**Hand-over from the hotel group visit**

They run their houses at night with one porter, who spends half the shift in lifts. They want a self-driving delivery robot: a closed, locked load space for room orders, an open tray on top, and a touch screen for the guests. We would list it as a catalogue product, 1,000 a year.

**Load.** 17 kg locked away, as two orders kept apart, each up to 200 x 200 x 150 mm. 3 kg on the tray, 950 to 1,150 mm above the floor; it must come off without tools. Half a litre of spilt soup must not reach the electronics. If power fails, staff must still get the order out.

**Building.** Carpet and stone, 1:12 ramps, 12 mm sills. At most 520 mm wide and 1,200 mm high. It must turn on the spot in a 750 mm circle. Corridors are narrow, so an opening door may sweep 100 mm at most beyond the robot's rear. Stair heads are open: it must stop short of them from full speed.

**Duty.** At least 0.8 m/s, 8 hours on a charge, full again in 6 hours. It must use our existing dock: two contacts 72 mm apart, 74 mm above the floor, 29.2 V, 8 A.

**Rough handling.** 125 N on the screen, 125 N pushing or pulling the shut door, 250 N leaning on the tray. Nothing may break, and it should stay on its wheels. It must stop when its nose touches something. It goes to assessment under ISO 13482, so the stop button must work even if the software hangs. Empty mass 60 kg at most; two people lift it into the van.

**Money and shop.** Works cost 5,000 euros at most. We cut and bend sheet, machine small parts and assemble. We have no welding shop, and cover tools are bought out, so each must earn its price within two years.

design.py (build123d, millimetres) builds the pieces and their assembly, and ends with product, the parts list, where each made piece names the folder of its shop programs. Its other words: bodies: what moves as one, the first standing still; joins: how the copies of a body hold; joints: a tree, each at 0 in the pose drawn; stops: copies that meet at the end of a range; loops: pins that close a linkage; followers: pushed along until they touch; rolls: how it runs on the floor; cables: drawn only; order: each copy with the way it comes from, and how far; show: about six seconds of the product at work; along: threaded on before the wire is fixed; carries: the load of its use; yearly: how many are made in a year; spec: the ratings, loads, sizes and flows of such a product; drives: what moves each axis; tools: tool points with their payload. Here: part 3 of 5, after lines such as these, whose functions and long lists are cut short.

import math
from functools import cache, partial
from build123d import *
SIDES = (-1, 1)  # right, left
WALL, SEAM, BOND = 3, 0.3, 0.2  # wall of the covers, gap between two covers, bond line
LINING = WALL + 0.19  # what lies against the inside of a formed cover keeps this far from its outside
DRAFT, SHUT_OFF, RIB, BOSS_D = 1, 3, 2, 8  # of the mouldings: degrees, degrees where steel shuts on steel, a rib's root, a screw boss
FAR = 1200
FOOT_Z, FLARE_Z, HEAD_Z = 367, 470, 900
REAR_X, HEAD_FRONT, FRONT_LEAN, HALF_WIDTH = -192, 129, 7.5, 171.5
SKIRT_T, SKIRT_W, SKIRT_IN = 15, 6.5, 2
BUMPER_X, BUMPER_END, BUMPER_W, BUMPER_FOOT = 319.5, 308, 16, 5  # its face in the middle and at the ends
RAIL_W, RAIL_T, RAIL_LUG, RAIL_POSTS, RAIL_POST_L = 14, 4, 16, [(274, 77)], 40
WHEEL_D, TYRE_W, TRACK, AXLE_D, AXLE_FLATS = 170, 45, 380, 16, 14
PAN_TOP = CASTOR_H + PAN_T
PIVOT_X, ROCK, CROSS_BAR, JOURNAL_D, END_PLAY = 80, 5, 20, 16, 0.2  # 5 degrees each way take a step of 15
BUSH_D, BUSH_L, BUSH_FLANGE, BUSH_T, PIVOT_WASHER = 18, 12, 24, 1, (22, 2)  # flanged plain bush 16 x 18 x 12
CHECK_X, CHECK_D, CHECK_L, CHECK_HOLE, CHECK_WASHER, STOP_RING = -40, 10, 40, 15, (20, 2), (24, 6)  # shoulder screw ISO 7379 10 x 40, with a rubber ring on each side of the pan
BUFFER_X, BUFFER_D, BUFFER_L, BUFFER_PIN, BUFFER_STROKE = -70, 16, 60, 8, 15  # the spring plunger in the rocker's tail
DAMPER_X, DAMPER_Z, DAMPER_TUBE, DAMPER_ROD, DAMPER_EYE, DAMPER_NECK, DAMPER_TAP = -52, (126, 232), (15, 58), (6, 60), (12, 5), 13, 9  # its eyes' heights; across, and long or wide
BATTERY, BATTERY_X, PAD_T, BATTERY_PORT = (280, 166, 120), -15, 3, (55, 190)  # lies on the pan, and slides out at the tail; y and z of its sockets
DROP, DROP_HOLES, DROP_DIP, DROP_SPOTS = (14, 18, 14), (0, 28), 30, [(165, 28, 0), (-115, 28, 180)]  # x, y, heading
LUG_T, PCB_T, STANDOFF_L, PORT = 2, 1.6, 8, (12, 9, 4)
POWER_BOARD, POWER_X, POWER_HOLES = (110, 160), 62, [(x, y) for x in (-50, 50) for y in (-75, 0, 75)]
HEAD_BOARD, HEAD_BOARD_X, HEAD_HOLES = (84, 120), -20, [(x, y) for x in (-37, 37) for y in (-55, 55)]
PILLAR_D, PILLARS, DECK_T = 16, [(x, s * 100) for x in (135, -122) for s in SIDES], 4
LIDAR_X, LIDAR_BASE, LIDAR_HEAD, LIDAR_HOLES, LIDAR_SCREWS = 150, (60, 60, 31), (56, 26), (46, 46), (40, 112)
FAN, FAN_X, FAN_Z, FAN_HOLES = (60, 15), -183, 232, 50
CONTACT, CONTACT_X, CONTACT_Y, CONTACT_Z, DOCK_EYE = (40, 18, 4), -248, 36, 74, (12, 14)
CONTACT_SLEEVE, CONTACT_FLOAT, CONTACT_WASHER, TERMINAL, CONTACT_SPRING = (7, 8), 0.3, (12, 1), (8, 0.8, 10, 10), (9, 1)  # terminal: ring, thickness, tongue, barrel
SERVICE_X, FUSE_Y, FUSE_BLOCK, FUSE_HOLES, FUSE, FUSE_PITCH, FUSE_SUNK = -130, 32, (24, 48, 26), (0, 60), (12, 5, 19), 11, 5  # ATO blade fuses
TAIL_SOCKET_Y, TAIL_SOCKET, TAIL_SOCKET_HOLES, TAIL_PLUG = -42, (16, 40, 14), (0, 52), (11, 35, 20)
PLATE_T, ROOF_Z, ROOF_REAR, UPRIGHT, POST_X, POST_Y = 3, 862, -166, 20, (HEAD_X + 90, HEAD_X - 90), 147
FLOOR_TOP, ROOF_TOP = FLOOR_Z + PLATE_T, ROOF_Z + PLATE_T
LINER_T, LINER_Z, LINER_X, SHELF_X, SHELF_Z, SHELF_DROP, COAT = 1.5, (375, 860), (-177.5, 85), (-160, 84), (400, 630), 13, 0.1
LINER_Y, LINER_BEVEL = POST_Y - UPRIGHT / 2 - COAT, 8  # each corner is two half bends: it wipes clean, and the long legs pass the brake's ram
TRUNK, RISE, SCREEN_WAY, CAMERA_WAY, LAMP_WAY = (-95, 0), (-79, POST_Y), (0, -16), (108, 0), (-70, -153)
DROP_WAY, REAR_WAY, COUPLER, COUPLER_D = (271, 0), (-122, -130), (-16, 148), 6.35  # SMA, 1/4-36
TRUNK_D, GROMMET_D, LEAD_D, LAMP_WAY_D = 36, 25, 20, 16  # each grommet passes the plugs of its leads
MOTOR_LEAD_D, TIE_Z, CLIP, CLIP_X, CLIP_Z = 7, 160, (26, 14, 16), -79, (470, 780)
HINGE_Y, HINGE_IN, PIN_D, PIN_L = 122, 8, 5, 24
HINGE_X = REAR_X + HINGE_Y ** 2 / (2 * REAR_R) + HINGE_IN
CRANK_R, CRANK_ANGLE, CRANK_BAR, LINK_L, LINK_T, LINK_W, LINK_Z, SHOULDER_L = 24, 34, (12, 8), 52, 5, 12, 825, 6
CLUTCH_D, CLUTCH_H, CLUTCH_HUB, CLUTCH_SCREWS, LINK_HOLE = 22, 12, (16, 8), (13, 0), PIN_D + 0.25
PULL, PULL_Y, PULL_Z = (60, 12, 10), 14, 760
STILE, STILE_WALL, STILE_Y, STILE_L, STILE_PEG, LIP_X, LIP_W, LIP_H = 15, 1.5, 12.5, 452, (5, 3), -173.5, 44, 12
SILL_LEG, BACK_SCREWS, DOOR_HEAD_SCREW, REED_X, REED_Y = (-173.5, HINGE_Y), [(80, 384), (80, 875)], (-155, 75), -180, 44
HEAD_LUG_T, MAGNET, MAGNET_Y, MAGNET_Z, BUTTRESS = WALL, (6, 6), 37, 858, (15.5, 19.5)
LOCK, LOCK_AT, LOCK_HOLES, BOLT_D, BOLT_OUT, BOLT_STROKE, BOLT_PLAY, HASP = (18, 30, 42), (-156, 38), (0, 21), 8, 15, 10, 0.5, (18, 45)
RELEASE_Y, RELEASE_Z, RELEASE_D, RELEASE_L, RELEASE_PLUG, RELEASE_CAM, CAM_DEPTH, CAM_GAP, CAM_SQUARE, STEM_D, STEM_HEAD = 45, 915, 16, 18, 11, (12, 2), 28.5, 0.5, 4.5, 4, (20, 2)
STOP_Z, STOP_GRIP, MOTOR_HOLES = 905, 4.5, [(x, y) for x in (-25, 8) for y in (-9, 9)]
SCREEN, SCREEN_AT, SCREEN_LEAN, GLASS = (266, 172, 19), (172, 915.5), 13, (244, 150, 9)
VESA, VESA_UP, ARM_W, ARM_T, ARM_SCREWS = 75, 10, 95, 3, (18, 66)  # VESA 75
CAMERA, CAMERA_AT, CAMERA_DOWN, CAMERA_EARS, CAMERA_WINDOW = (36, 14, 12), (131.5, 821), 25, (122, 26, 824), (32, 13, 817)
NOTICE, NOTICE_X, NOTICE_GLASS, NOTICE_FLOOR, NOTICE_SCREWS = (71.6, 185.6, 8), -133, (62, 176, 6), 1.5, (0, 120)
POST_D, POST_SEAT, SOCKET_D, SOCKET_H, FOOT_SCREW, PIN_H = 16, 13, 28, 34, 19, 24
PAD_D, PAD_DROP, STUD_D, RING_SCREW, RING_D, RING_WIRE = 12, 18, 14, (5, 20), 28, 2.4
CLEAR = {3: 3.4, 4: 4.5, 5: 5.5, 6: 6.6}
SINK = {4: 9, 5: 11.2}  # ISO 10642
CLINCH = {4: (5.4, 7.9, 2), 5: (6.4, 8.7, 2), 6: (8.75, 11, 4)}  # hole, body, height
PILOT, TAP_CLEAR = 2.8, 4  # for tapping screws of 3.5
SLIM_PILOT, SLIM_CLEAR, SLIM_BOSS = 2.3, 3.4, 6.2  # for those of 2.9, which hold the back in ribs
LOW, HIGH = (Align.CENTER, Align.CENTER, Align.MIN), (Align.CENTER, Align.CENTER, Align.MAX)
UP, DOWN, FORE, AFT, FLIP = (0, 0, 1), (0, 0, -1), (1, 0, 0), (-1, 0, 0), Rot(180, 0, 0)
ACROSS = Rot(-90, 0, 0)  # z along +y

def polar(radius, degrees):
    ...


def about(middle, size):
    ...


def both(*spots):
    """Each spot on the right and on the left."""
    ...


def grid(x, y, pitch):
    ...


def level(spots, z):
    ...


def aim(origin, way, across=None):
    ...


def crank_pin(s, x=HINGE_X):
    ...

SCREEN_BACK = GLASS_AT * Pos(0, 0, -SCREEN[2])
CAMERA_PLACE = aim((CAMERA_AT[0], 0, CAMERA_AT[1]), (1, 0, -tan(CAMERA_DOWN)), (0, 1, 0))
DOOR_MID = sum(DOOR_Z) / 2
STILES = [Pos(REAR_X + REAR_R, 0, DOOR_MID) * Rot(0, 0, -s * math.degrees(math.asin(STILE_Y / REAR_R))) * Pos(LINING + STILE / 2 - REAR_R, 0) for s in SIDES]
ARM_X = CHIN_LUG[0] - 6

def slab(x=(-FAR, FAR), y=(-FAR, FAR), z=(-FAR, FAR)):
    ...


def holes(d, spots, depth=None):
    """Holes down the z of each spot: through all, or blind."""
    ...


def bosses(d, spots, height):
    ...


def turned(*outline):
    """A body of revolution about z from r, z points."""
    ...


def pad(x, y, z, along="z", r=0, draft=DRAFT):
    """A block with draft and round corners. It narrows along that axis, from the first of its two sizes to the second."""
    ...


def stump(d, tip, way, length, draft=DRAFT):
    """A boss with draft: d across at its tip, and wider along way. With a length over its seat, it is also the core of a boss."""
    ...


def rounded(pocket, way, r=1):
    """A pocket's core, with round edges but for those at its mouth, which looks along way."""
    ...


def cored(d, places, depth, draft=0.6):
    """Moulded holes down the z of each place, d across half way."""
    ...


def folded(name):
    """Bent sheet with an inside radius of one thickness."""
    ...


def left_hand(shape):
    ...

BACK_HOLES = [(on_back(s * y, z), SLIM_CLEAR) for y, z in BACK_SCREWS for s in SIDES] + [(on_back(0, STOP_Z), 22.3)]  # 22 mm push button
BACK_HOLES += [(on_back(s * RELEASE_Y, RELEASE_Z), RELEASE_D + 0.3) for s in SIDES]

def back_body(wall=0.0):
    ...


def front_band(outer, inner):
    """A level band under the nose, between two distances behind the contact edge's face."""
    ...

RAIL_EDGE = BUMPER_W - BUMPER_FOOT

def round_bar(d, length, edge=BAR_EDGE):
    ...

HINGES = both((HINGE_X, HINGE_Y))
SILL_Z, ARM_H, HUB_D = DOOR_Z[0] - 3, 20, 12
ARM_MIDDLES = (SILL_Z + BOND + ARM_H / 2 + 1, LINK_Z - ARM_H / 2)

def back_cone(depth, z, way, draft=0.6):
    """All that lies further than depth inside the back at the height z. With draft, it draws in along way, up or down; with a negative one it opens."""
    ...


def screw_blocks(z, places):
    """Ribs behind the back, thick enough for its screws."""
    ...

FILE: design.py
def sill_moulding():
    half, under, low = LINER_Y - LINER_T - SEAM, SILL_Z - WALL, FOOT_Z + 10
    with BuildPart() as sill:
        add(pad((REAR_X, SHELF_X[0]), about(0, 2 * half), (under, low), draft=0.6))
        inside = back_cone(LINING + WALL, under, DOWN, -0.6)
        add(inside.fillet(1.5, inside.faces().sort_by(Axis.Z)[-1].edges()), mode=Mode.SUBTRACT)
        add(screw_blocks((under, low), BACK_HOLES[:2]))
        add([stump(9, (x, y, FLOOR_TOP), UP, under - FLOOR_TOP, 1.3) for x, y in both(SILL_LEG)])
        add(back_cone(LINING, under, DOWN), mode=Mode.INTERSECT)
        add(slab((-FAR, SHELF_X[0] - SEAM), about(0, 2 * half), (under, SILL_Z)) & back_body(LINING))
        add(pad((LIP_X, LIP_X + WALL), about(0, LIP_W), (SILL_Z, SILL_Z + LIP_H), draft=0.6))  # the shut leaves bear on it
        add([pad((LIP_X + 1, ROOF_REAR), about(k * (LIP_W / 2 - 4), RIB + 0.4), (SILL_Z, SILL_Z + LIP_H - 2)) for k in (-1, 0, 1)])
        cored(PIN_D + BOND, level(HINGES, SILL_Z), PIN_L / 2)
        add([stump(3.6, (x + 0.2, y, FOOT_Z), UP, SILL_Z - PIN_L / 2 - FOOT_Z, 0.6) for x, y in HINGES], mode=Mode.SUBTRACT)  # cores the legs
        cored(PILOT, [Pos(x, y, FLOOR_TOP) * FLIP for x, y in both(SILL_LEG)], 13)
    return sill.part


BACK_PILOT = 23


def make_sill():
    with BuildPart() as sill:
        add(sill_moulding())
        holes(SLIM_PILOT, [place for place, d in BACK_HOLES[:2]], BACK_PILOT)
    return sill.part


def door_head_moulding():
    """A ribbed channel, open at the top."""
    (x, y), front, half, top = DOOR_HEAD_SCREW, ROOF_REAR - 0.5, HINGE_Y + 8, ROOF_Z + 20
    with BuildPart() as head:
        add(pad((REAR_X, front), about(0, 2 * half), (ROOF_TOP, top), draft=0.6))
        channel = pad((REAR_X, front - WALL), about(0, 2 * (HINGE_Y - 12)), (top, ROOF_TOP), draft=0.6) & back_cone(LINING + 2.4, top, DOWN)
        buttresses = [pad((REAR_X, front), [s * v for v in BUTTRESS], (ROOF_TOP, STOP_Z + 20), draft=0.6) for s in SIDES]
        add([rounded(bay, UP) for bay in channel.solid().cut(*buttresses, *screw_blocks((ROOF_TOP, top + 1), BACK_HOLES[2:4])).solids()], mode=Mode.SUBTRACT)
        add([pad((front - 5, front - 2), (s * (HINGE_Y - 9.5), s * (half - 2.5)), (top, ROOF_TOP), draft=0.6) for s in SIDES], mode=Mode.SUBTRACT)
        add([pad((HINGE_X - 1.5, HINGE_X + 1.5), (s * (HINGE_Y - 13), s * (HINGE_Y - 5)), (top, ROOF_TOP), draft=0.6) for s in SIDES], mode=Mode.SUBTRACT)
        add([stump(PIN_D - 1, (*at, ROOF_Z + PIN_L / 2 + RIB), UP, 10) for at in HINGES], mode=Mode.SUBTRACT)
        add(buttresses)  # take a blow on the stop button, and keep its contact blocks upright
        add(back_cone(LINING, ROOF_TOP, UP), mode=Mode.INTERSECT)
        add(slab((-FAR, front), about(0, 2 * half), (ROOF_Z, ROOF_TOP)) & back_body(LINING))
        for s in SIDES:  # two ribbed lugs on the roof
            add(slab((front - 1, x + 8), about(s * y, 40), (ROOF_TOP, ROOF_TOP + HEAD_LUG_T)))
            add([pad((front - 1, x + 7), about(s * y + k * 12, RIB + 0.5), (ROOF_TOP + 1, ROOF_TOP + 12)) for k in SIDES])
        add(pad((LIP_X, LIP_X + WALL), about(0, LIP_W), (ROOF_Z, ROOF_Z - LIP_H), draft=0.6))  # the shut leaves bear on it
        add([pad((LIP_X + 1, front - 0.5), about(k * (LIP_W / 2 - 4), RIB + 0.4), (ROOF_Z, ROOF_Z + 2 - LIP_H)) for k in (-1, 0, 1)])
        add([slab(about(REED_X, 6 + 2 * BOND), about(s * REED_Y, 24), (ROOF_Z + 2, ROOF_TOP + 0.5)) for s in SIDES], mode=Mode.SUBTRACT)  # beds for the reed switches
        cored(PIN_D + BOND, [Pos(x, y, ROOF_Z) * FLIP for x, y in HINGES], PIN_L / 2)
        holes(CLEAR[4], both(DOOR_HEAD_SCREW))
    return head.part


def make_door_head():
    with BuildPart() as head:
        add(door_head_moulding())
        holes(SLIM_PILOT, [place for place, d in BACK_HOLES[2:4]], BACK_PILOT)
    return head.part


STRAP_Y, STRAP_WALL = (STILE_Y + STILE / 2 + BOND, HINGE_Y - 4), 2.6
HINGE_BORE = PIN_D + 0.35


def strap(z, way, high, pockets):
    """One half of a hinge arm of the left leaf, up or down from its middle: a strap with pockets, and the eye."""
    end = z + way[2] * ARM_H / 2
    body = pad((REAR_X, ROOF_REAR + 10), STRAP_Y, (z, end), draft=0.6) - back_cone(WALL + STILE, z, way, -0.6)
    inner = [(pad((REAR_X, ROOF_REAR + 10), span, (end, z + way[2] * WALL / 2)) & back_cone(LINING + STRAP_WALL, z, way, -0.6)) - back_cone(WALL + STILE - STRAP_WALL, z, way) for span in pockets]
    add(body.cut(*[rounded(pocket.solid(), way) for pocket in inner]))
    add(stump(HUB_D - 0.6, (*HINGES[1], z + way[2] * high), -Vector(way), high, 0.6))


def finish_arm(z):
    """Its face for the leaf, and the peg that sets it on the stile, in line with the other arm."""
    add(back_cone(LINING, z, UP).fuse(back_cone(LINING, z, DOWN)), mode=Mode.INTERSECT)
    bosses(STILE_PEG[0], [STILES[1] * Pos(0, STILE / 2 - STILE_PEG[1], z - DOOR_MID) * ACROSS], STILE_PEG[1] + 1.5)


def make_lower_arm():
    with BuildPart() as arm:
        for way in (UP, DOWN):
            strap(0, way, ARM_H / 2 + 1, [(24, 53), (55, 84), (86, 116)])
        finish_arm(0)
        cored(HINGE_BORE, [Pos(HINGES[1]) * turn * Pos(0, 0, ARM_H / 2 + 1) for turn in (Location(), FLIP)], ARM_H / 2 + 1)
    return arm.part


MAGNET_AT = (REAR_X + WALL + 5.5, MAGNET_Y)  # under the end of the reed switch, where its field closes the contact

@cache
def make_upper_arm_left():
    z, top, (wide, high) = ARM_MIDDLES[1], ROOF_Z - 1.5, HASP
    crank, tip = Pos(*HINGES[1]) * Rot(0, 0, -CRANK_ANGLE), LOCK_AT[0] + wide / 2
    with BuildPart() as arm:
        strap(z, UP, top - z, [(23, 28), (49, 82), (84, 116)])
        strap(z, DOWN, ARM_H / 2 + 1, [(24, 53), (55, 84), (86, 116)])
        for way in (UP, DOWN):  # the lever that the link turns
            end = z + way[2] * ARM_H / 2
            add([stump(HUB_D - 1, (*crank_pin(1), end), -Vector(way), ARM_H / 2), crank * pad((0, CRANK_R), about(0, 2.6), (z, end), draft=0.6)])
        add(crank * slab((0, CRANK_R), about(0, HUB_D - 2), about(z, WALL)))
        add(pad((REAR_X - 20, tip), about(LOCK_AT[1], wide + 1), (z, MAGNET_Z), r=wide / 2 - 1, draft=0.6))  # the hasp that the lock's bolt drops into
        finish_arm(z)
        add(pad((MAGNET_AT[0] + 6, tip - WALL), about(LOCK_AT[1], wide - 5), (z, MAGNET_Z - 4), r=5, draft=0.6), mode=Mode.SUBTRACT)
        add(pad((MAGNET_AT[0] - 2, MAGNET_AT[0] + 14), about(LOCK_AT[1], wide - 5.4), (z - WALL, MAGNET_Z - MAGNET[1] - RIB), draft=0.6), mode=Mode.SUBTRACT)
        add(pad((MAGNET_AT[0] + 5, tip), about(LOCK_AT[1], wide - 4.4), (z - ARM_H, z), draft=0.6), mode=Mode.SUBTRACT)
        add([pad((REAR_X, MAGNET_AT[0] + 3.5), (MAGNET_Y + k * 5.5, MAGNET_Y + k * wide), (MAGNET_Z, MAGNET_Z - MAGNET[1] + 0.5)) for k in SIDES], mode=Mode.SUBTRACT)
        with Locations((*LOCK_AT, MAGNET_Z)):
            CounterSinkHole(BOLT_D / 2 + BOLT_PLAY, BOLT_D / 2 + BOLT_PLAY + 1, 6, counter_sink_angle=90)
        holes(5, [(*crank_pin(1), LINK_Z)], 10)
        add(stump(5, (*crank_pin(1), z - RIB), DOWN, ARM_H), mode=Mode.SUBTRACT)
        holes(MAGNET[0] + BOND, [(*MAGNET_AT, MAGNET_Z)], MAGNET[1])
        cored(HINGE_BORE, [(*HINGES[1], top)], PIN_L / 2)
        add(stump(PIN_D, (*HINGES[1], top - PIN_L / 2 - RIB), DOWN, top - z, 0.6), mode=Mode.SUBTRACT)
    return arm.part


def make_upper_arm_right():
    return left_hand(make_upper_arm_left())


def make_stile():
    """Stiffens the meeting edge of a leaf, from the sill's lip to the head's."""
    with BuildPart() as stile:
        with BuildSketch():
            Rectangle(STILE, STILE)
            Rectangle(STILE - 2 * STILE_WALL, STILE - 2 * STILE_WALL, mode=Mode.SUBTRACT)
        extrude(amount=STILE_L / 2, both=True)
        holes(STILE_PEG[0] + BOND, [Pos(0, 0, z - DOOR_MID) * ACROSS for z in ARM_MIDDLES])
    return stile.part


CRANK_ENDS = (-CLUTCH_D / 2, CRANK_R + 6)
CLUTCH_PILOT = (5, 2)


def make_crank():
    with BuildPart() as crank:
        add(slab(CRANK_ENDS, about(0, CRANK_BAR[0]), (0, CRANK_BAR[1])))
        holes(CLUTCH_PILOT[0], [(0, 0)])
        holes(CLEAR[3], grid(0, 0, CLUTCH_SCREWS))
        holes(4, [(CRANK_R, 0)])
    return crank.part


def make_link():
    """Its play is wider than the bolt's, so that a pull on the locked leaf does not reach the clutch."""
    with BuildPart() as link:
        with BuildSketch():
            SlotCenterToCenter(LINK_L, LINK_W)
        extrude(amount=LINK_T)
        holes(LINK_HOLE, grid(0, 0, (LINK_L, 0)))
    return link.part


def make_screen_arm():
    with BuildPart() as arm:
        add(folded("arm"))
        holes(CLEAR[4], level(grid(ARM_X, 0, ARM_SCREWS), ROOF_TOP + ARM_T), ARM_T)
        holes(CLEAR[4], [SCREEN_BACK * Pos(x, y) for x, y in grid(0, VESA_UP, (VESA, VESA))], ARM_T)
        holes(GROMMET_D, [SCREEN_BACK * Pos(SCREEN_WAY)], ARM_T)
        holes(LEAD_D + 7, [(*CAMERA_WAY, ROOF_TOP + ARM_T)], ARM_T)
    return arm.part


def make_contact():
    with BuildPart() as contact:
        with BuildSketch():
            RectangleRounded(*CONTACT[:2], 2)
        extrude(amount=CONTACT[2])
        with Locations((0, 0, CONTACT[2])):
            CounterSinkHole(CLEAR[4] / 2, SINK[4] / 2, counter_sink_angle=90)
    return contact.part


def bare_board(size, spots):
    Box(*size, PCB_T, align=LOW)
    holes(3.2, spots)


def make_power_board():
    with BuildPart() as board:
        bare_board(POWER_BOARD, POWER_HOLES)
    return board.part


def make_head_board():
    with BuildPart() as board:
        bare_board(HEAD_BOARD, HEAD_HOLES)
    return board.part


# ======== Bought parts
HEADS = {"ISO4762": {3: (5.5, 3), 4: (7, 4), 5: (8.5, 5), 6: (10, 6)}, "ISO7380": {3: (5.7, 1.65), 4: (7.6, 2.2), 5: (9.5, 2.75), 6: (10.5, 3.3)},
         "ISO10642": {4: (8.96, 2.48), 5: (11.2, 3.1)}, "TAPPING": {2.9: (5.6, 2.4), 3.5: (6.6, 2.9)}}  # across, high


def key_socket(across, top, depth):
    with BuildSketch(Plane.XY.offset(top)) as hexagon:
        RegularPolygon(across / 2, 6, major_radius=False)
    extrude(hexagon.sketch, -depth, mode=Mode.SUBTRACT)


@cache
def screw(name):
    kind, size = name.split()
    d, length = map(float, size.lstrip("M").split("x"))
    across, high = HEADS[kind][d]
    r, tip = d / 2, [(0, -length), (d / 2 - 0.5, -length), (d / 2, 0.5 - length)]
    outline = {"ISO4762": tip + [(r, 0), (across / 2, 0), (across / 2, 0.9 * high), (0.45 * across, high), (0, high)],
               "ISO7380": tip + [(r, 0), (across / 2, 0), (across / 2, 0.15 * high), (0.42 * across, 0.6 * high), (0.25 * across, high), (0, high)],
               "ISO10642": tip + [(r, -high), (across / 2, 0), (0, 0)],
               "TAPPING": [(0, -length), (0.35, -length), (r, 2.8 - length), (r, 0), (across / 2, 0), (across / 2, 0.6 * high), (0.34 * across, high), (0, high)]}[kind]
    with BuildPart() as piece:
        add(turned(*outline))
        key_socket(d * (0.8 if kind == "ISO4762" else 0.6), outline[-1][1], 0.55 * high)
    return piece.part


def nut(across, bore, high):
    with BuildPart() as piece:
        with BuildSketch():
            RegularPolygon(across / 2, 6, major_radius=False)
            Circle(bore / 2, mode=Mode.SUBTRACT)
        extrude(amount=high)
    return piece.part


def lock_nut(d):
    """ISO 10511, with its nylon insert."""
    across, high, collar = {4: (7, 3.2, 1.8), 5: (8, 4.7, 1.5)}[d]
    with BuildPart() as piece:
        add(nut(across, d, high))
        add(turned((d / 2, high), (0.47 * across, high), (0.4 * across, high + collar), (d / 2, high + collar)))
    return piece.part


def spun(*outline):
    with BuildPart() as piece:
        add(turned(*outline))
    return piece.part


def clinch_nut(d):
    hole, body, high = CLINCH[d]
    return spun((d / 2, -0.9), (hole / 2, -0.9), (hole / 2, 0), (body / 2, 0), (body / 2, high), (d / 2, high))


def clinch_stud(length):
    return spun((0, 0), (2.5, 0), (2.5, length - 0.6), (1.9, length), (0, length))


def grommet(hole, panel):
    r, lip = hole / 2, 1.5
    return spun((r - 3, -2), (r + 0.3, -2), (r + lip, -0.5), (r + lip, 0), (r, 0), (r, panel), (r + 2.5, panel), (r + 2.5, panel + 2), (r - 3, panel + 2))


def slip(size, edge=1.0):
    """A plain case that stands on z = 0."""
    with BuildPart() as piece:
        with BuildSketch():
            RectangleRounded(*size[:2], edge)
        extrude(amount=size[2])
    return piece.part


def cased(size, pitch, bolt, fins=0, ports={}):
    """A case on a screw flange, with its sockets sunk in the top."""
    with BuildPart() as piece:
        add(slip(size, 2))
        Box(size[0] - 4, pitch[1] + 2.2 * bolt + 2, LUG_T, align=LOW)
        holes(CLEAR[bolt], grid(0, 0, pitch))
        if fins:
            with Locations((0, 0, size[2])), GridLocations(7, 0, fins, 1):
                Box(4, 0.55 * size[1], 6, align=HIGH, mode=Mode.SUBTRACT)
        if ports:
            with Locations(*level(ports.values(), size[2])):
                Box(*PORT, align=HIGH, mode=Mode.SUBTRACT)
    return piece.part


def make_battery():
    """A grip and both sockets are sunk in its rear face."""
    y, z = BATTERY_PORT[0], BATTERY_PORT[1] - PAN_TOP
    with BuildPart() as battery:
        add(slip(BATTERY, 5))
        add([slab((-FAR, deep - BATTERY[0] / 2), about(at, wide), about(z, high)) for at, wide, high, deep in ((y, 9, 16, PORT[2]), (-y, 7, 10, PORT[2]), (0, 80, 24, 18))], mode=Mode.SUBTRACT)
    return battery.part


def make_drop_sensor():
    with BuildPart() as sensor:
        add(cased(DROP, DROP_HOLES, 3))
        add(Pos(DROP[0] / 2, 0, 2 * LUG_T) * Rot(0, -DROP_DIP, 0) * slab((0, DROP[0]), z=(0, FAR)), mode=Mode.SUBTRACT)  # its slanted window
    return sensor.part


def make_lidar_seal():
    with BuildPart() as seal:
        add(slip((LIDAR_BASE[0] + 3, LIDAR_BASE[1] + 3, DECK_T), 9.5))
        add(slip(LIDAR_BASE, 8), mode=Mode.SUBTRACT)
    return seal.part


PLUNGER_D, PLUNGER_Z = 11, (6, 26)  # the bolt's plunger, which its spring holds on the floor of its bore


def make_lock_body():
    with BuildPart() as body:
        add(slip(LOCK, 2))
        holes(BOLT_D + 0.1, [FLIP], PLUNGER_Z[0])
        holes(PLUNGER_D + 0.1, [(0, 0, PLUNGER_Z[1] + BOLT_STROKE)], PLUNGER_Z[1] + BOLT_STROKE - PLUNGER_Z[0])
        holes(STEM_D + 0.1, [(0, 0)])
        holes(3, [Pos(x, y) * FLIP for x, y in grid(0, 0, LOCK_HOLES)], 6)
    return body.part


def make_lock_bolt():
    r, (low, high), (head, thick) = BOLT_D / 2, PLUNGER_Z, STEM_HEAD
    neck = RELEASE_Z + RELEASE_CAM[0] / 2 + CAM_GAP - ROOF_TOP
    return spun((0, -BOLT_OUT), (r - 1, -BOLT_OUT), (r, 1 - BOLT_OUT), (r, low), (PLUNGER_D / 2, low), (PLUNGER_D / 2, high),
                (STEM_D / 2, high), (STEM_D / 2, neck), (head / 2, neck), (head / 2, neck + thick), (0, neck + thick))


def keyway(top):
    with Locations((0, 0, top)):
        Box(6, 1.6, 8, align=HIGH, mode=Mode.SUBTRACT)


def make_release_barrel():
    r, bore = RELEASE_D / 2, RELEASE_PLUG / 2 + 0.05
    return spun((bore, -RELEASE_L), (r, -RELEASE_L), (r, 0), (r + 2, 0), (r + 1, 2.5), (bore, 2.5))


def make_release_plug():
    r = RELEASE_PLUG / 2
    with BuildPart() as plug:
        add(turned((0, -CAM_DEPTH), (4, -CAM_DEPTH), (4, -RELEASE_L), (r, -RELEASE_L), (r, 2.5), (0, 2.5)))
        add(slab(about(0, CAM_SQUARE), about(0, CAM_SQUARE), (0.2 - CAM_DEPTH - RELEASE_CAM[1], -CAM_DEPTH)))
        holes(3, [Pos(0, 0, -CAM_DEPTH - RELEASE_CAM[1]) * FLIP], 8)
        keyway(2.5)
    return plug.part


def make_release_cam():
    (wide, thick), throw = RELEASE_CAM, BOLT_STROKE + CAM_GAP
    with BuildPart() as cam:
        with BuildSketch():
            with Locations((throw / 2, 0)):
                SlotCenterToCenter(throw, wide)
            Rectangle(CAM_SQUARE + 0.1, CAM_SQUARE + 0.1, mode=Mode.SUBTRACT)
        extrude(amount=thick)
    return cam.part


def make_key_switch():
    with BuildPart() as switch:
        add(turned((0, -28), (9.5, -28), (9.5, 0), (11, 0), (10, 3), (0, 3)))
        keyway(3)
    return switch.part


def make_door_pull():
    long, wide, high = PULL
    with BuildPart() as pull:
        Box(long, wide, high, align=LOW)
        add(slab(y=(2 - wide / 2, FAR), z=(1.5, high - 2)), mode=Mode.SUBTRACT)
    return pull.part


def make_clutch_hub():
    d, high = CLUTCH_HUB
    with BuildPart() as hub:
        add(turned((0, 7), (d / 2, 7), (d / 2, CLUTCH_H + high), (3, CLUTCH_H + high), (3, CLUTCH_H - 1), (0, CLUTCH_H - 1)))
        holes(4, [aim((-d / 2, 0, CLUTCH_H + high / 2), AFT)], d / 2)
    return hub.part


def make_clutch_housing():
    pilot, deep = CLUTCH_PILOT[0] / 2 - 0.02, CLUTCH_PILOT[1]
    with BuildPart() as housing:
        add(turned((0, -deep), (pilot - 0.3, -deep), (pilot, 0.3 - deep), (pilot, 0), (CLUTCH_D / 2, 0), (CLUTCH_D / 2, CLUTCH_H), (0, CLUTCH_H)))
        holes(CLUTCH_HUB[0], [(0, 0, CLUTCH_H)], CLUTCH_H - 7)
        holes(3, [Pos(x, y) * FLIP for x, y in grid(0, 0, CLUTCH_SCREWS)], 6)
    return housing.part


def make_buffer_body():
    with BuildPart() as body:
        round_bar(BUFFER_D, BUFFER_L)
        holes(BUFFER_PIN + 0.1, [FLIP], BUFFER_L - 10)
        key_socket(8, BUFFER_L, 6)
    return body.part


def make_buffer_pin():
    with BuildPart() as pin:
        bosses(BUFFER_PIN, [(0, 0, -BUFFER_STROKE)], 2 * BUFFER_STROKE)
        fillet(pin.edges().sort_by(Axis.Z)[0], BUFFER_PIN / 2 - 0.5)
    return pin.part


def damper_eye():
    """About y through the origin, with its neck along z."""
    d, wide = DAMPER_EYE
    with Locations(ACROSS):
        Cylinder(d / 2, wide)
    Box(d - 4, wide, DAMPER_NECK, align=LOW)
    holes(PIN_D + 0.1, [ACROSS])


def make_damper_tube():
    d, long = DAMPER_TUBE
    with BuildPart() as piece:
        damper_eye()
        bosses(d, [(0, 0, DAMPER_NECK)], long)
        holes(DAMPER_ROD[0] + 0.1, [(0, 0, DAMPER_NECK + long)], long - 3)
    return piece.part


def make_damper_rod():
    with BuildPart() as piece:
        damper_eye()
        bosses(DAMPER_ROD[0], [(0, 0, DAMPER_NECK)], DAMPER_ROD[1])
    return piece.part


def make_terminal():
    ring, t, tongue, barrel = TERMINAL
    with BuildPart() as terminal:
        bosses(ring, [(0, 0)], t)
        add(slab(about(0, 5), (0, tongue), (0, t)))
        bosses(5, [(0, tongue)], barrel)
        holes(4.3, [(0, 0)])
    return terminal.part


FUSE_SEATS = [Pos(FUSE_SUNK - (FUSE_BLOCK[0] + FUSE[0]) / 2, (k - 1.5) * FUSE_PITCH, (FUSE_BLOCK[2] + LUG_T - FUSE[2]) / 2) for k in range(4)]


def make_fuse_block():
    with BuildPart() as block:
        add(cased(FUSE_BLOCK, FUSE_HOLES, 4))
        with Locations(*FUSE_SEATS):
            Box(*FUSE, align=LOW, mode=Mode.SUBTRACT)
    return block.part


def make_tail_socket():
    with BuildPart() as socket:
        add(cased(TAIL_SOCKET, TAIL_SOCKET_HOLES, 4))
        with Locations((0, 0, TAIL_SOCKET[2])):
            Box(TAIL_PLUG[0] + 0.1, TAIL_PLUG[1] + 0.1, PORT[2], align=HIGH, mode=Mode.SUBTRACT)
    return socket.part


def make_bush():
    r, bore = BUSH_D / 2, JOURNAL_D / 2 + 0.02
    return spun((bore, BUSH_T - BUSH_L), (r - 0.5, BUSH_T - BUSH_L), (r, BUSH_T + 0.8 - BUSH_L), (r, 0), (BUSH_FLANGE / 2, 0), (BUSH_FLANGE / 2, BUSH_T), (bore + 0.5, BUSH_T), (bore, BUSH_T - 0.5))


def make_check_screw():
    r = CHECK_D / 2
    with BuildPart() as piece:
        add(turned((0, -13), (3.3, -13), (4, -12.3), (4, -2.8), (3.1, -2.8), (3.1, 0), (r, 0), (r, CHECK_L), (8, CHECK_L), (8, CHECK_L + 7), (0, CHECK_L + 7)))
        key_socket(5, CHECK_L + 7, 4.2)
    return piece.part


def make_coupler():
    """Its hexagon lies under the roof."""
    with BuildPart() as coupler:
        add(Pos(0, 0, -2) * nut(9.5, 4, 2))
        add(turned((0, -8), (COUPLER_D / 2, -8), (COUPLER_D / 2, 14), (0, 14)))
    return coupler.part


AXLE_END, AXLE_SHOULDER, HUB_W, RIM_D = 68, 34, 52, 136
HUB_SCREWS = [Rot(0, 60 * k + 15, 0) * aim((0, -TYRE_W / 2, RIM_D / 2 - 4), (0, -1, 0)) for k in range(6)]  # round the outer cover


def make_wheel_axle():
    with BuildPart() as axle:
        add(ACROSS * turned((0, -23), (10, -23), (10, -13), (56, -13), (56, 13), (10, 13), (10, AXLE_SHOULDER), (AXLE_D / 2, AXLE_SHOULDER), (AXLE_D / 2, AXLE_END), (0, AXLE_END)))
        add([slab(y=(AXLE_SHOULDER, FAR), z=(s * AXLE_FLATS / 2, s * FAR)) for s in SIDES], mode=Mode.SUBTRACT)
    return axle.part


def make_wheel_hub():
    w, r = HUB_W / 2, RIM_D / 2
    with BuildPart() as hub:
        add(ACROSS * turned((0, -w), (30, -w), (r - 8, -TYRE_W / 2), (r, -TYRE_W / 2), (r, TYRE_W / 2), (r - 8, TYRE_W / 2), (30, w), (10.05, w), (10.05, 14), (56.5, 14), (56.5, -14), (10.05, -14), (10.05, -23.1), (0, -23.1)))
        holes(3, HUB_SCREWS, 10)
    return hub.part


def make_tyre():
    with BuildPart() as tyre:
        add(ACROSS * turned((RIM_D / 2, -TYRE_W / 2), (WHEEL_D / 2, -TYRE_W / 2), (WHEEL_D / 2, TYRE_W / 2), (RIM_D / 2, TYRE_W / 2)))
        fillet(tyre.edges().filter_by(GeomType.CIRCLE).sort_by(SortBy.RADIUS)[-2:], 9)
    return tyre.part


def make_bumper():
    """The contact edge, about the middle of its rail. Its foot is pushed on the rail's edge."""
    section, foot = front_band(0, BUMPER_W), front_band(RAIL_EDGE, 2 * BUMPER_W)
    with BuildPart() as strip:
        extrude(section, SKIRT_T / 2, both=True)
        extrude(foot, RAIL_T / 2 - 0.1, both=True, mode=Mode.SUBTRACT)
    return strip.part


TIE_REACH = (PILLAR_D + MOTOR_LEAD_D) / 2 + 0.2  # from a pillar's axis to the motor lead's


def make_cable_tie():
    """Drawn closed round a pillar and the motor lead beside it."""
    with BuildPart() as tie:
        with BuildSketch():
            for more, mode in ((1.2, Mode.ADD), (0, Mode.SUBTRACT)):
                big, small = PILLAR_D / 2 + more, MOTOR_LEAD_D / 2 + 0.2 + more
                angle = math.degrees(math.asin((big - small) / TIE_REACH))
                (x0, y0), (x1, y1) = polar(big, angle), polar(small, angle)
                Circle(big, mode=mode)
                with Locations((0, TIE_REACH)):
                    Circle(small, mode=mode)
                Polygon((x0, y0), (x1, TIE_REACH + y1), (-x1, TIE_REACH + y1), (-x0, y0), align=None, mode=mode)
        extrude(amount=1.8, both=True)
        with Locations((PILLAR_D / 2 + 2.6, 0, 0)):
            Box(4.6, 6.4, 6.2)
    return tie.part


def make_cable_clip():
    wide, high, long = CLIP
    with BuildPart() as clip:
        Box(wide + 10, long + 4, 1.5, align=LOW)
        Box(wide + 3, long, high + 3, align=LOW)
        with Locations((0, 0, 1.5)):
            Box(wide, FAR, high, align=LOW, mode=Mode.SUBTRACT)
    return clip.part


def make_lidar_base():
    with BuildPart() as piece:
        add(slip(LIDAR_BASE, 8))
        holes(3, [Pos(x, y) * FLIP for x, y in grid(0, 0, LIDAR_HOLES)], 8)
        bosses(20, [(0, 0, LIDAR_BASE[2])], 12)
    return piece.part


def make_lidar_rotor():
    d, high = LIDAR_HEAD
    with BuildPart() as rotor:
        add(turned((10.05, 0.2), (d / 2, 0.2), (d / 2, high - 3), (d / 2 - 3, high), (0, high), (0, 12.1), (10.05, 12.1)))
        holes(10, [aim((d / 2, y, high / 2 + 1), FORE) for y in (-8, 8)], 6)
    return rotor.part


def make_fan():
    with BuildPart() as fan:
        add(slip((FAN[0], FAN[0], FAN[1]), 4))
        holes(FAN[0] - 3, [(0, 0)])
        holes(4.3, grid(0, 0, (FAN_HOLES, FAN_HOLES)))
        Cylinder(13, FAN[1], align=LOW)
        with Locations((0, 0, FAN[1] - 1)), PolarLocations(20, 4):
            Box(20, 3, 2)
        with Locations((0, 0, 6)), PolarLocations(19.5, 7):
            Box(15, 13, 1, rotation=(40, 0, 0))
    return fan.part


def make_display():
    with BuildPart() as display:
        add(Pos(0, 0, -GLASS[2]) * slip(GLASS, 2))
        holes(4, [Pos(x, y, -GLASS[2]) * FLIP for x, y in grid(0, VESA_UP, (VESA, VESA))], 6)
    return display.part


def make_top_display():
    with BuildPart() as display:
        add(slip(NOTICE_GLASS))
        holes(3, [Pos(x, y) * FLIP for x, y in grid(0, 0, NOTICE_SCREWS)], 5)
    return display.part


def make_camera():
    """It looks down from a bracket with two ears."""
    x, y, z = CAMERA_EARS
    with BuildPart() as camera:
        add(CAMERA_PLACE * FLIP * slip(CAMERA))
        add(slab((x, x + LUG_T), about(0, 2 * y + BOSS_D), about(z, 10)))
        holes(TAP_CLEAR, [aim((x, s * y, z), FORE) for s in SIDES])
    return camera.part


def make_shoulder_screw():
    with BuildPart() as piece:
        add(turned((0, -SHOULDER_L - 7), (2, -SHOULDER_L - 7), (2, -SHOULDER_L), (2.49, -SHOULDER_L), (2.49, 0), (4.5, 0), (4.5, 4), (0, 4)))
        key_socket(2.5, 4, 2.5)
    return piece.part


RING_EYE = SOCKET_D / 2 + 17


def make_ring_screw():
    r, seat = RING_SCREW[0] / 2, SOCKET_D / 2
    with BuildPart() as piece:
        add(turned((0, seat - RING_SCREW[1]), (r - 0.5, seat - RING_SCREW[1]), (r, seat + 0.5 - RING_SCREW[1]), (r, seat), (5, seat), (5, seat + 11), (3, seat + 12), (3, RING_EYE + 3.5), (0, RING_EYE + 3.5)))
        holes(RING_WIRE + 0.9, [aim((0, 0, RING_EYE), FORE)])
    return piece.part


def make_red_lamp():
    with BuildPart() as lamp:
        add(turned((0, 0), (2.9, 0), (2.9, 1), (2.5, 1), (2.5, 6.1), (0, 6.1)))
        with Locations((0, 0, 6.1)):
            Sphere(2.5)
        with GridLocations(2.5, 0, 2, 1):
            Box(0.5, 0.5, 4, align=HIGH)
    return lamp.part


def make_ring():
    with BuildPart() as ring:
        Torus((RING_D - RING_WIRE) / 2, RING_WIRE / 2)
    return ring.part


# ---- Twin-wheel castor, to its data sheet
TWIN_WHEEL_CASTOR_D = 75  # wheel diameter
TWIN_WHEEL_CASTOR_W = 62  # width over both wheels
TWIN_WHEEL_CASTOR_WW = 21.5  # width of one wheel
TWIN_WHEEL_CASTOR_H = 96  # height from the floor to the face that seats on the product
TWIN_WHEEL_CASTOR_OFF = 26  # axle's distance from the swivel axis
TWIN_WHEEL_CASTOR_SEAT = 2  # thickness of the plate or collar
TWIN_WHEEL_CASTOR_RACE = 7  # height of the ball race under the plate, 0 for a stem
TWIN_WHEEL_CASTOR_STEM = 0  # stem diameter, 0 for a plate
TWIN_WHEEL_CASTOR_STEML = 0  # stem length above the collar, 0 for a plate
TWIN_WHEEL_CASTOR_PITCH = 0  # thread pitch, 0 for a plain stem or a plate
TWIN_WHEEL_CASTOR_PLATE = 60  # side of the square plate, 0 for a stem
TWIN_WHEEL_CASTOR_HX = 46  # spacing of the plate's holes, both ways
TWIN_WHEEL_CASTOR_HOLE = 6  # screw holes in the plate
TWIN_WHEEL_CASTOR_PIN = 10  # diameter of the swivel pin
TWIN_WHEEL_CASTOR_BRAKE = 0  # 1 with a lever that locks the wheels, 0 without


def make_twin_wheel_castor_mount():
    down = (Align.CENTER, Align.CENTER, Align.MAX)
    with BuildPart() as mount:
        if TWIN_WHEEL_CASTOR_PLATE:
            Box(TWIN_WHEEL_CASTOR_PLATE, TWIN_WHEEL_CASTOR_PLATE, TWIN_WHEEL_CASTOR_SEAT, align=down)
            fillet(mount.edges().filter_by(Axis.Z), 4)
            with GridLocations(TWIN_WHEEL_CASTOR_HX, TWIN_WHEEL_CASTOR_HX, 2, 2):
                Cylinder(TWIN_WHEEL_CASTOR_HOLE / 2, 3 * TWIN_WHEEL_CASTOR_SEAT, mode=Mode.SUBTRACT)
            Cylinder(TWIN_WHEEL_CASTOR_PLATE * 0.36, TWIN_WHEEL_CASTOR_SEAT + TWIN_WHEEL_CASTOR_RACE, align=down)  # ball race
        else:
            Cylinder(TWIN_WHEEL_CASTOR_STEM / 2, TWIN_WHEEL_CASTOR_STEML, align=(Align.CENTER, Align.CENTER, Align.MIN))
            chamfer(mount.edges().sort_by(Axis.Z)[-1], 1)
            if TWIN_WHEEL_CASTOR_PITCH:  # hexagon for the spanner
                with BuildSketch():
                    RegularPolygon(TWIN_WHEEL_CASTOR_STEM * 0.8, 6, major_radius=False)
                extrude(amount=-TWIN_WHEEL_CASTOR_SEAT)
            else:
                Cylinder(TWIN_WHEEL_CASTOR_STEM * 0.75, TWIN_WHEEL_CASTOR_SEAT, align=down)
                with Locations((0, 0, TWIN_WHEEL_CASTOR_STEML * 0.7)):  # groove of the spring ring
                    Torus(TWIN_WHEEL_CASTOR_STEM / 2 + 0.4, 1, mode=Mode.SUBTRACT)
        Cylinder(TWIN_WHEEL_CASTOR_PIN / 2, TWIN_WHEEL_CASTOR_SEAT + TWIN_WHEEL_CASTOR_RACE + TWIN_WHEEL_CASTOR_D * 0.45, align=down)
    return mount.part


def make_twin_wheel_castor_hood():
    axle = TWIN_WHEEL_CASTOR_D / 2 - TWIN_WHEEL_CASTOR_H
    gap = TWIN_WHEEL_CASTOR_W - 2 * TWIN_WHEEL_CASTOR_WW
    with BuildPart() as hood:
        with BuildSketch(Plane.XZ):
            with Locations((TWIN_WHEEL_CASTOR_OFF, axle)):
                Circle(TWIN_WHEEL_CASTOR_D / 2 + 3)
                Rectangle(3 * TWIN_WHEEL_CASTOR_D, 3 * TWIN_WHEEL_CASTOR_D, rotation=35, align=(Align.CENTER, Align.MAX), mode=Mode.SUBTRACT)
        extrude(amount=TWIN_WHEEL_CASTOR_W / 2 - 0.5, both=True)
        fillet(hood.edges().filter_by(GeomType.CIRCLE), 1.5)
        with Locations((0, 0, -TWIN_WHEEL_CASTOR_SEAT - TWIN_WHEEL_CASTOR_RACE - 0.2)):  # the boss that turns on the pin
            Cylinder(gap / 2 + 1.5, TWIN_WHEEL_CASTOR_D * 0.5, align=(Align.CENTER, Align.CENTER, Align.MAX))
        if TWIN_WHEEL_CASTOR_BRAKE:
            with Locations((TWIN_WHEEL_CASTOR_OFF + TWIN_WHEEL_CASTOR_D * 0.39, 0, axle + TWIN_WHEEL_CASTOR_D * 0.42)):
                Box(TWIN_WHEEL_CASTOR_D * 0.26, TWIN_WHEEL_CASTOR_W * 0.5, 3.5)
        with Locations(Location((TWIN_WHEEL_CASTOR_OFF, 0, axle), (90, 0, 0))):
            Cylinder(TWIN_WHEEL_CASTOR_D * 0.3, gap)
        for s in (-1, 1):  # room for the wheels
            with Locations(Location((TWIN_WHEEL_CASTOR_OFF, s * (TWIN_WHEEL_CASTOR_W + gap) / 4, axle), (90, 0, 0))):
                Cylinder(TWIN_WHEEL_CASTOR_D / 2 + 1, TWIN_WHEEL_CASTOR_WW, mode=Mode.SUBTRACT)
        with Locations(Location((TWIN_WHEEL_CASTOR_OFF, 0, axle), (90, 0, 0))):
            Cylinder(3, TWIN_WHEEL_CASTOR_W - 8)  # steel axle
        Cylinder(TWIN_WHEEL_CASTOR_PIN / 2 + 0.1, 2 * (TWIN_WHEEL_CASTOR_SEAT + TWIN_WHEEL_CASTOR_RACE + TWIN_WHEEL_CASTOR_D * 0.45 + 0.2), mode=Mode.SUBTRACT)
    return hood.part


def twin_wheel_castor_helper(side):
    with BuildPart() as wheel:
        with Locations(Location((TWIN_WHEEL_CASTOR_OFF, side * (TWIN_WHEEL_CASTOR_W - TWIN_WHEEL_CASTOR_WW + 0.3) / 2, TWIN_WHEEL_CASTOR_D / 2 - TWIN_WHEEL_CASTOR_H), (90, 0, 0))):
            Cylinder(TWIN_WHEEL_CASTOR_D / 2, TWIN_WHEEL_CASTOR_WW - 0.3)
            fillet(wheel.edges().filter_by(GeomType.CIRCLE), 2.5)
        with Locations(Location((TWIN_WHEEL_CASTOR_OFF, side * TWIN_WHEEL_CASTOR_W / 2, TWIN_WHEEL_CASTOR_D / 2 - TWIN_WHEEL_CASTOR_H), (90, 0, 0))):
            Cylinder(TWIN_WHEEL_CASTOR_D * 0.36, 3, mode=Mode.SUBTRACT)  # the disc lies in from the tread
        with Locations(Location((TWIN_WHEEL_CASTOR_OFF, side * (TWIN_WHEEL_CASTOR_W / 2 - 1.5), TWIN_WHEEL_CASTOR_D / 2 - TWIN_WHEEL_CASTOR_H), (90, 0, 0))):
            Cylinder(TWIN_WHEEL_CASTOR_D * 0.12, 3)  # hub, level with the tread
        with Locations(Location((TWIN_WHEEL_CASTOR_OFF, 0, TWIN_WHEEL_CASTOR_D / 2 - TWIN_WHEEL_CASTOR_H), (90, 0, 0))):
            Cylinder(3.1, TWIN_WHEEL_CASTOR_W - 7.8, mode=Mode.SUBTRACT)
    return wheel.part


def make_twin_wheel_castor_left_wheel():
    return twin_wheel_castor_helper(1)


def make_twin_wheel_castor_right_wheel():
    return twin_wheel_castor_helper(-1)


# ---- Worm gear motor, to its data sheet
WORM_GEAR_MOTOR_BOX_L = 46  # gearbox length
WORM_GEAR_MOTOR_BOX_W = 32  # gearbox width
WORM_GEAR_MOTOR_BOX_H = 25  # gearbox height
WORM_GEAR_MOTOR_END = 14.5  # from the shaft to the gearbox's far end
WORM_GEAR_MOTOR_MOTOR = 24.4  # motor diameter
WORM_GEAR_MOTOR_MOTOR_L = 31  # motor length
WORM_GEAR_MOTOR_SHAFT = 6  # output shaft's diameter
WORM_GEAR_MOTOR_OUT = 14  # shaft beyond the mounting face
WORM_GEAR_MOTOR_FLAT = 5.5  # shaft across its flat
WORM_GEAR_MOTOR_FLAT_L = 11  # length of the flat
WORM_GEAR_MOTOR_BACK = 0  # shaft beyond the other side (0 = one shaft end)
WORM_GEAR_MOTOR_BOSS = 10  # diameter of the bush round the shaft
WORM_GEAR_MOTOR_BOSS_H = 0.8  # height of that bush
WORM_GEAR_MOTOR_HX = 33  # fixing holes, along the gearbox
WORM_GEAR_MOTOR_HY = 18  # fixing holes, across
WORM_GEAR_MOTOR_SCREW = 3  # fixing thread, metric coarse
WORM_GEAR_MOTOR_DEEP = 5  # depth of the thread


def make_worm_gear_motor_gearbox():
    mid = WORM_GEAR_MOTOR_END - WORM_GEAR_MOTOR_BOX_L / 2
    with BuildPart() as gearbox:
        with Locations((mid, 0, -WORM_GEAR_MOTOR_BOX_H / 2)):
            Box(WORM_GEAR_MOTOR_BOX_L, WORM_GEAR_MOTOR_BOX_W, WORM_GEAR_MOTOR_BOX_H)
        fillet(gearbox.edges().filter_by(Axis.Z), 3)
        with BuildSketch(Plane.XY.offset(-2)):
            with Locations((mid, 0)):
                RectangleRounded(WORM_GEAR_MOTOR_BOX_L, WORM_GEAR_MOTOR_BOX_W, 3)
                RectangleRounded(WORM_GEAR_MOTOR_BOX_L - 0.8, WORM_GEAR_MOTOR_BOX_W - 0.8, 2.6, mode=Mode.SUBTRACT)
        extrude(amount=-0.4, mode=Mode.SUBTRACT)  # the joint under the cover plate
        with Locations((0, 0, WORM_GEAR_MOTOR_BOSS_H / 2)):
            Cylinder(WORM_GEAR_MOTOR_BOSS / 2, WORM_GEAR_MOTOR_BOSS_H)
        with Locations((0, 0, -WORM_GEAR_MOTOR_BOX_H / 2)):
            Cylinder(WORM_GEAR_MOTOR_SHAFT / 2 + 0.05, 2 * WORM_GEAR_MOTOR_BOX_H, mode=Mode.SUBTRACT)
        with Locations(*[(mid + x * WORM_GEAR_MOTOR_HX / 2, y * WORM_GEAR_MOTOR_HY / 2, -WORM_GEAR_MOTOR_DEEP / 2) for x in (-1, 1) for y in (-1, 1)]):
            Cylinder(WORM_GEAR_MOTOR_SCREW / 2, WORM_GEAR_MOTOR_DEEP, mode=Mode.SUBTRACT)
    return gearbox.part


def make_worm_gear_motor_motor():
    back = WORM_GEAR_MOTOR_END - WORM_GEAR_MOTOR_BOX_L - WORM_GEAR_MOTOR_MOTOR_L
    with BuildPart() as motor:
        with Locations(Location((back + WORM_GEAR_MOTOR_MOTOR_L / 2, 0, -WORM_GEAR_MOTOR_BOX_H / 2), (0, 90, 0))):
            Cylinder(WORM_GEAR_MOTOR_MOTOR / 2, WORM_GEAR_MOTOR_MOTOR_L)
        fillet(motor.faces().sort_by(Axis.X)[0].edges(), 1.5)
        with Locations(Location((back - 1.2, 0, -WORM_GEAR_MOTOR_BOX_H / 2), (0, 90, 0))):
            Cylinder(WORM_GEAR_MOTOR_MOTOR * 0.2, 2.4)  # the rear bearing
    return motor.part


def make_worm_gear_motor_tags():
    back = WORM_GEAR_MOTOR_END - WORM_GEAR_MOTOR_BOX_L - WORM_GEAR_MOTOR_MOTOR_L
    with BuildPart() as tags:
        with Locations((back - 4, WORM_GEAR_MOTOR_MOTOR * 0.33, -WORM_GEAR_MOTOR_BOX_H / 2), (back - 4, -WORM_GEAR_MOTOR_MOTOR * 0.33, -WORM_GEAR_MOTOR_BOX_H / 2)):
            Box(8, 0.5, 2.8)
            Cylinder(0.6, 3, rotation=(90, 0, 0), mode=Mode.SUBTRACT)
    return tags.part

def make_worm_gear_motor_shaft():
    with BuildPart() as shaft:
        with Locations((0, 0, (WORM_GEAR_MOTOR_OUT - WORM_GEAR_MOTOR_BOX_H - WORM_GEAR_MOTOR_BACK) / 2)):
            Cylinder(WORM_GEAR_MOTOR_SHAFT / 2, WORM_GEAR_MOTOR_OUT + WORM_GEAR_MOTOR_BOX_H + WORM_GEAR_MOTOR_BACK)
        chamfer(shaft.edges().filter_by(GeomType.CIRCLE), 0.4)
        with Locations((WORM_GEAR_MOTOR_FLAT, 0, WORM_GEAR_MOTOR_OUT - WORM_GEAR_MOTOR_FLAT_L / 2)):
            Box(WORM_GEAR_MOTOR_SHAFT, WORM_GEAR_MOTOR_SHAFT, WORM_GEAR_MOTOR_FLAT_L, mode=Mode.SUBTRACT)
        if WORM_GEAR_MOTOR_BACK:
            with Locations((WORM_GEAR_MOTOR_FLAT, 0, WORM_GEAR_MOTOR_FLAT_L / 2 - WORM_GEAR_MOTOR_BOX_H - WORM_GEAR_MOTOR_BACK)):
                Box(WORM_GEAR_MOTOR_SHAFT, WORM_GEAR_MOTOR_SHAFT, WORM_GEAR_MOTOR_FLAT_L, mode=Mode.SUBTRACT)
    return shaft.part


# ---- Emergency stop button, to its data sheet
EMERGENCY_STOP_D = 22  # threaded body in the hole
EMERGENCY_STOP_COLLAR = 29.5  # collar diameter
EMERGENCY_STOP_COLLAR_H = 11  # collar height
EMERGENCY_STOP_HEAD = 40  # mushroom head diameter
EMERGENCY_STOP_HEAD_H = 19  # head height
EMERGENCY_STOP_RISE = 39  # head's top above the panel, without a key
EMERGENCY_STOP_TRAVEL = 5  # travel to the latch
EMERGENCY_STOP_KEY_D = 0  # lock barrel in the head, 0 for twist release
EMERGENCY_STOP_PANEL = 2  # panel thickness that it is drawn for
EMERGENCY_STOP_MAX_PANEL = 5  # thickest panel
EMERGENCY_STOP_NUT = 29  # fixing ring diameter
EMERGENCY_STOP_NUT_H = 6  # fixing ring height
EMERGENCY_STOP_DEEP = 47  # depth behind the panel's front, without solder tabs
EMERGENCY_STOP_BLOCK_W = 10  # width of one contact block
EMERGENCY_STOP_BLOCK_L = 38  # length of the contact blocks
EMERGENCY_STOP_BLOCKS = 2  # contact blocks side by side
EMERGENCY_STOP_SCREW = 5.5  # head of a terminal screw, turned from behind (0: solder tabs)
EMERGENCY_STOP_TERM_W = 0  # solder tab's width (0: screw terminals)
EMERGENCY_STOP_TERM_T = 0  # solder tab's thickness
EMERGENCY_STOP_TERM_L = 0  # solder tab's length


def make_emergency_stop_body():
    with BuildPart() as body:
        Cylinder(EMERGENCY_STOP_COLLAR / 2, EMERGENCY_STOP_COLLAR_H, align=(Align.CENTER, Align.CENTER, Align.MIN))
        fillet(body.edges().group_by(Axis.Z)[-1], 1.2)
        Cylinder(EMERGENCY_STOP_D / 2, EMERGENCY_STOP_MAX_PANEL + EMERGENCY_STOP_NUT_H + 2, rotation=(180, 0, 0), align=(Align.CENTER, Align.CENTER, Align.MIN))
        with Locations((0, 0, EMERGENCY_STOP_COLLAR_H)):
            Cylinder(0.41 * EMERGENCY_STOP_D + 0.15, 2 * EMERGENCY_STOP_TRAVEL + 2, mode=Mode.SUBTRACT)  # the head's stem slides here
    return body.part


def make_emergency_stop_head():
    with BuildPart() as head:
        with Locations((0, 0, EMERGENCY_STOP_RISE - EMERGENCY_STOP_HEAD_H / 2)):
            Cylinder(EMERGENCY_STOP_HEAD / 2, EMERGENCY_STOP_HEAD_H)
        fillet(head.edges().group_by(Axis.Z)[-1], 0.5 * EMERGENCY_STOP_HEAD_H)
        fillet(head.edges().group_by(Axis.Z)[0], 1.5)
        with Locations((0, 0, EMERGENCY_STOP_COLLAR_H - 0.8)):
            Cylinder(0.41 * EMERGENCY_STOP_D, EMERGENCY_STOP_RISE - EMERGENCY_STOP_COLLAR_H - 2, align=(Align.CENTER, Align.CENTER, Align.MIN))
        if EMERGENCY_STOP_KEY_D:
            with Locations((0, 0, EMERGENCY_STOP_RISE - 1)):
                Cylinder(EMERGENCY_STOP_KEY_D / 2, 5, align=(Align.CENTER, Align.CENTER, Align.MIN))
            with Locations((0, 0, EMERGENCY_STOP_RISE + 4)):
                Box(2, 0.55 * EMERGENCY_STOP_KEY_D, 6, mode=Mode.SUBTRACT)  # keyway
        else:
            with BuildSketch(Plane.XY.offset(EMERGENCY_STOP_RISE)):  # arrows that show the way to turn
                for a in (0, 120, 240):
                    SlotArc(CenterArc((0, 0), 0.19 * EMERGENCY_STOP_HEAD, a, 60), 0.035 * EMERGENCY_STOP_HEAD)
                    with Locations(Location((0.19 * EMERGENCY_STOP_HEAD * math.cos(math.radians(a)), 0.19 * EMERGENCY_STOP_HEAD * math.sin(math.radians(a)), 0), (0, 0, a + 30))):
                        RegularPolygon(0.07 * EMERGENCY_STOP_HEAD, 3)
            extrude(amount=-0.7, mode=Mode.SUBTRACT)
    return head.part


def make_emergency_stop_nut():
    with BuildPart() as nut:
        with Locations((0, 0, -EMERGENCY_STOP_PANEL - EMERGENCY_STOP_NUT_H / 2)):
            Cylinder(EMERGENCY_STOP_NUT / 2, EMERGENCY_STOP_NUT_H)
            with PolarLocations(EMERGENCY_STOP_NUT / 2, 12):
                Cylinder(0.05 * EMERGENCY_STOP_NUT, EMERGENCY_STOP_NUT_H, mode=Mode.SUBTRACT)
            Cylinder(EMERGENCY_STOP_D / 2, EMERGENCY_STOP_NUT_H, mode=Mode.SUBTRACT)
    return nut.part


def make_emergency_stop_contacts():
    top = -EMERGENCY_STOP_MAX_PANEL - EMERGENCY_STOP_NUT_H - 2
    with BuildPart() as contacts:
        with Locations((0, 0, top - 3)):
            Box(EMERGENCY_STOP_COLLAR, EMERGENCY_STOP_COLLAR, 6)  # coupling on the body's end
        fillet(contacts.edges().filter_by(Axis.Z), 2)
        with Locations((0, 0, (top - 6 - EMERGENCY_STOP_DEEP) / 2)):
            with GridLocations(EMERGENCY_STOP_BLOCK_W, 0, EMERGENCY_STOP_BLOCKS, 1):
                Box(EMERGENCY_STOP_BLOCK_W - 0.3, EMERGENCY_STOP_BLOCK_L, EMERGENCY_STOP_DEEP + top - 6)
        if EMERGENCY_STOP_SCREW:
            with GridLocations(EMERGENCY_STOP_BLOCK_W, EMERGENCY_STOP_BLOCK_L, EMERGENCY_STOP_BLOCKS, 2):
                with Locations((0, 0, 8 - EMERGENCY_STOP_DEEP)):
                    Box(4.5, 12, 4.5, mode=Mode.SUBTRACT)  # the wire goes in at the block's end
            with GridLocations(EMERGENCY_STOP_BLOCK_W, EMERGENCY_STOP_BLOCK_L - 10, EMERGENCY_STOP_BLOCKS, 2):
                with Locations((0, 0, -EMERGENCY_STOP_DEEP)):
                    Cylinder(EMERGENCY_STOP_SCREW / 2 + 0.5, 6, mode=Mode.SUBTRACT)
                with Locations((0, 0, 2.2 - EMERGENCY_STOP_DEEP)):
                    Cylinder(EMERGENCY_STOP_SCREW / 2, 2.4)  # terminal screw, sunk
                with Locations((0, 0, 1 - EMERGENCY_STOP_DEEP)):
                    Box(EMERGENCY_STOP_SCREW, 1, 1.6, mode=Mode.SUBTRACT)
        else:
            with Locations((0, 0, -EMERGENCY_STOP_DEEP - EMERGENCY_STOP_TERM_L / 2)):
                with GridLocations(EMERGENCY_STOP_BLOCK_W, EMERGENCY_STOP_BLOCK_L - 1.6 * EMERGENCY_STOP_TERM_W, EMERGENCY_STOP_BLOCKS, 2):
                    Box(EMERGENCY_STOP_TERM_W, EMERGENCY_STOP_TERM_T, EMERGENCY_STOP_TERM_L)
    return contacts.part


# ---- Loudspeaker, to its data sheet
SPEAKER_D = 57  # outside diameter
SPEAKER_H = 17  # depth over all
SPEAKER_RIM = 3.5  # width of the gasket on the rim
SPEAKER_RIM_H = 1  # gasket thickness
SPEAKER_TRAY = 9  # basket depth, rim to floor
SPEAKER_FLOOR = 45  # diameter of the basket's floor
SPEAKER_CUP = 29  # magnet cup diameter
SPEAKER_VENT = 6  # vents in the floor


def make_speaker_basket():
    a, b, g = SPEAKER_D / 2 - SPEAKER_RIM - 0.8, SPEAKER_FLOOR / 2, -SPEAKER_RIM_H
    with BuildPart() as basket:
        with BuildSketch(Plane.XZ):  # 0.5 mm sheet, pressed to a tray with a flat rim
            with BuildLine():
                Polyline((0, -SPEAKER_TRAY), (b, -SPEAKER_TRAY), (a, g), (SPEAKER_D / 2, g), (SPEAKER_D / 2, g - 0.5), (a + 0.5, g - 0.5), (b + 0.4, -SPEAKER_TRAY - 0.5), (0, -SPEAKER_TRAY - 0.5), close=True)
            make_face()
        revolve(axis=Axis.Z)
        with PolarLocations((SPEAKER_CUP + SPEAKER_FLOOR) / 4, 6):
            Cylinder(SPEAKER_VENT / 2, 100, mode=Mode.SUBTRACT)
        with Locations((0, 0, -SPEAKER_H)):
            Cylinder(SPEAKER_CUP / 2, SPEAKER_H - SPEAKER_TRAY, align=(Align.CENTER, Align.CENTER, Align.MIN))  # the magnet in its cup
        fillet(basket.edges().group_by(Axis.Z)[0], 0.5)
    return basket.part


def make_speaker_cone():
    a, g, c = SPEAKER_D / 2 - SPEAKER_RIM, -SPEAKER_RIM_H, SPEAKER_CUP * 0.36
    roll, low = 0.07 * SPEAKER_D, -SPEAKER_TRAY + 0.6
    with BuildPart() as cone:
        with BuildSketch(Plane.XZ):  # rim, roll, cone and dome: one curve drawn twice, 0.25 mm apart
            with BuildLine():
                for up in (0, 0.25):
                    Line((a - 0.02, g + up), (a - 0.8, g + up))
                    ThreePointArc((a - 0.8, g + up), (a - 0.8 - roll / 2, g + up + 0.1 * roll), (a - 0.8 - roll, g + up))
                    Line((a - 0.8 - roll, g + up), (c, low + up))
                    ThreePointArc((c, low + up), (c / 2, low + up + 0.19 * c), (0, low + up + 0.25 * c))
                Line((a - 0.02, g), (a - 0.02, g + 0.25))
                Line((0, low + 0.25 * c), (0, low + 0.25 * c + 0.25))
            make_face()
        revolve(axis=Axis.Z)
    return cone.part
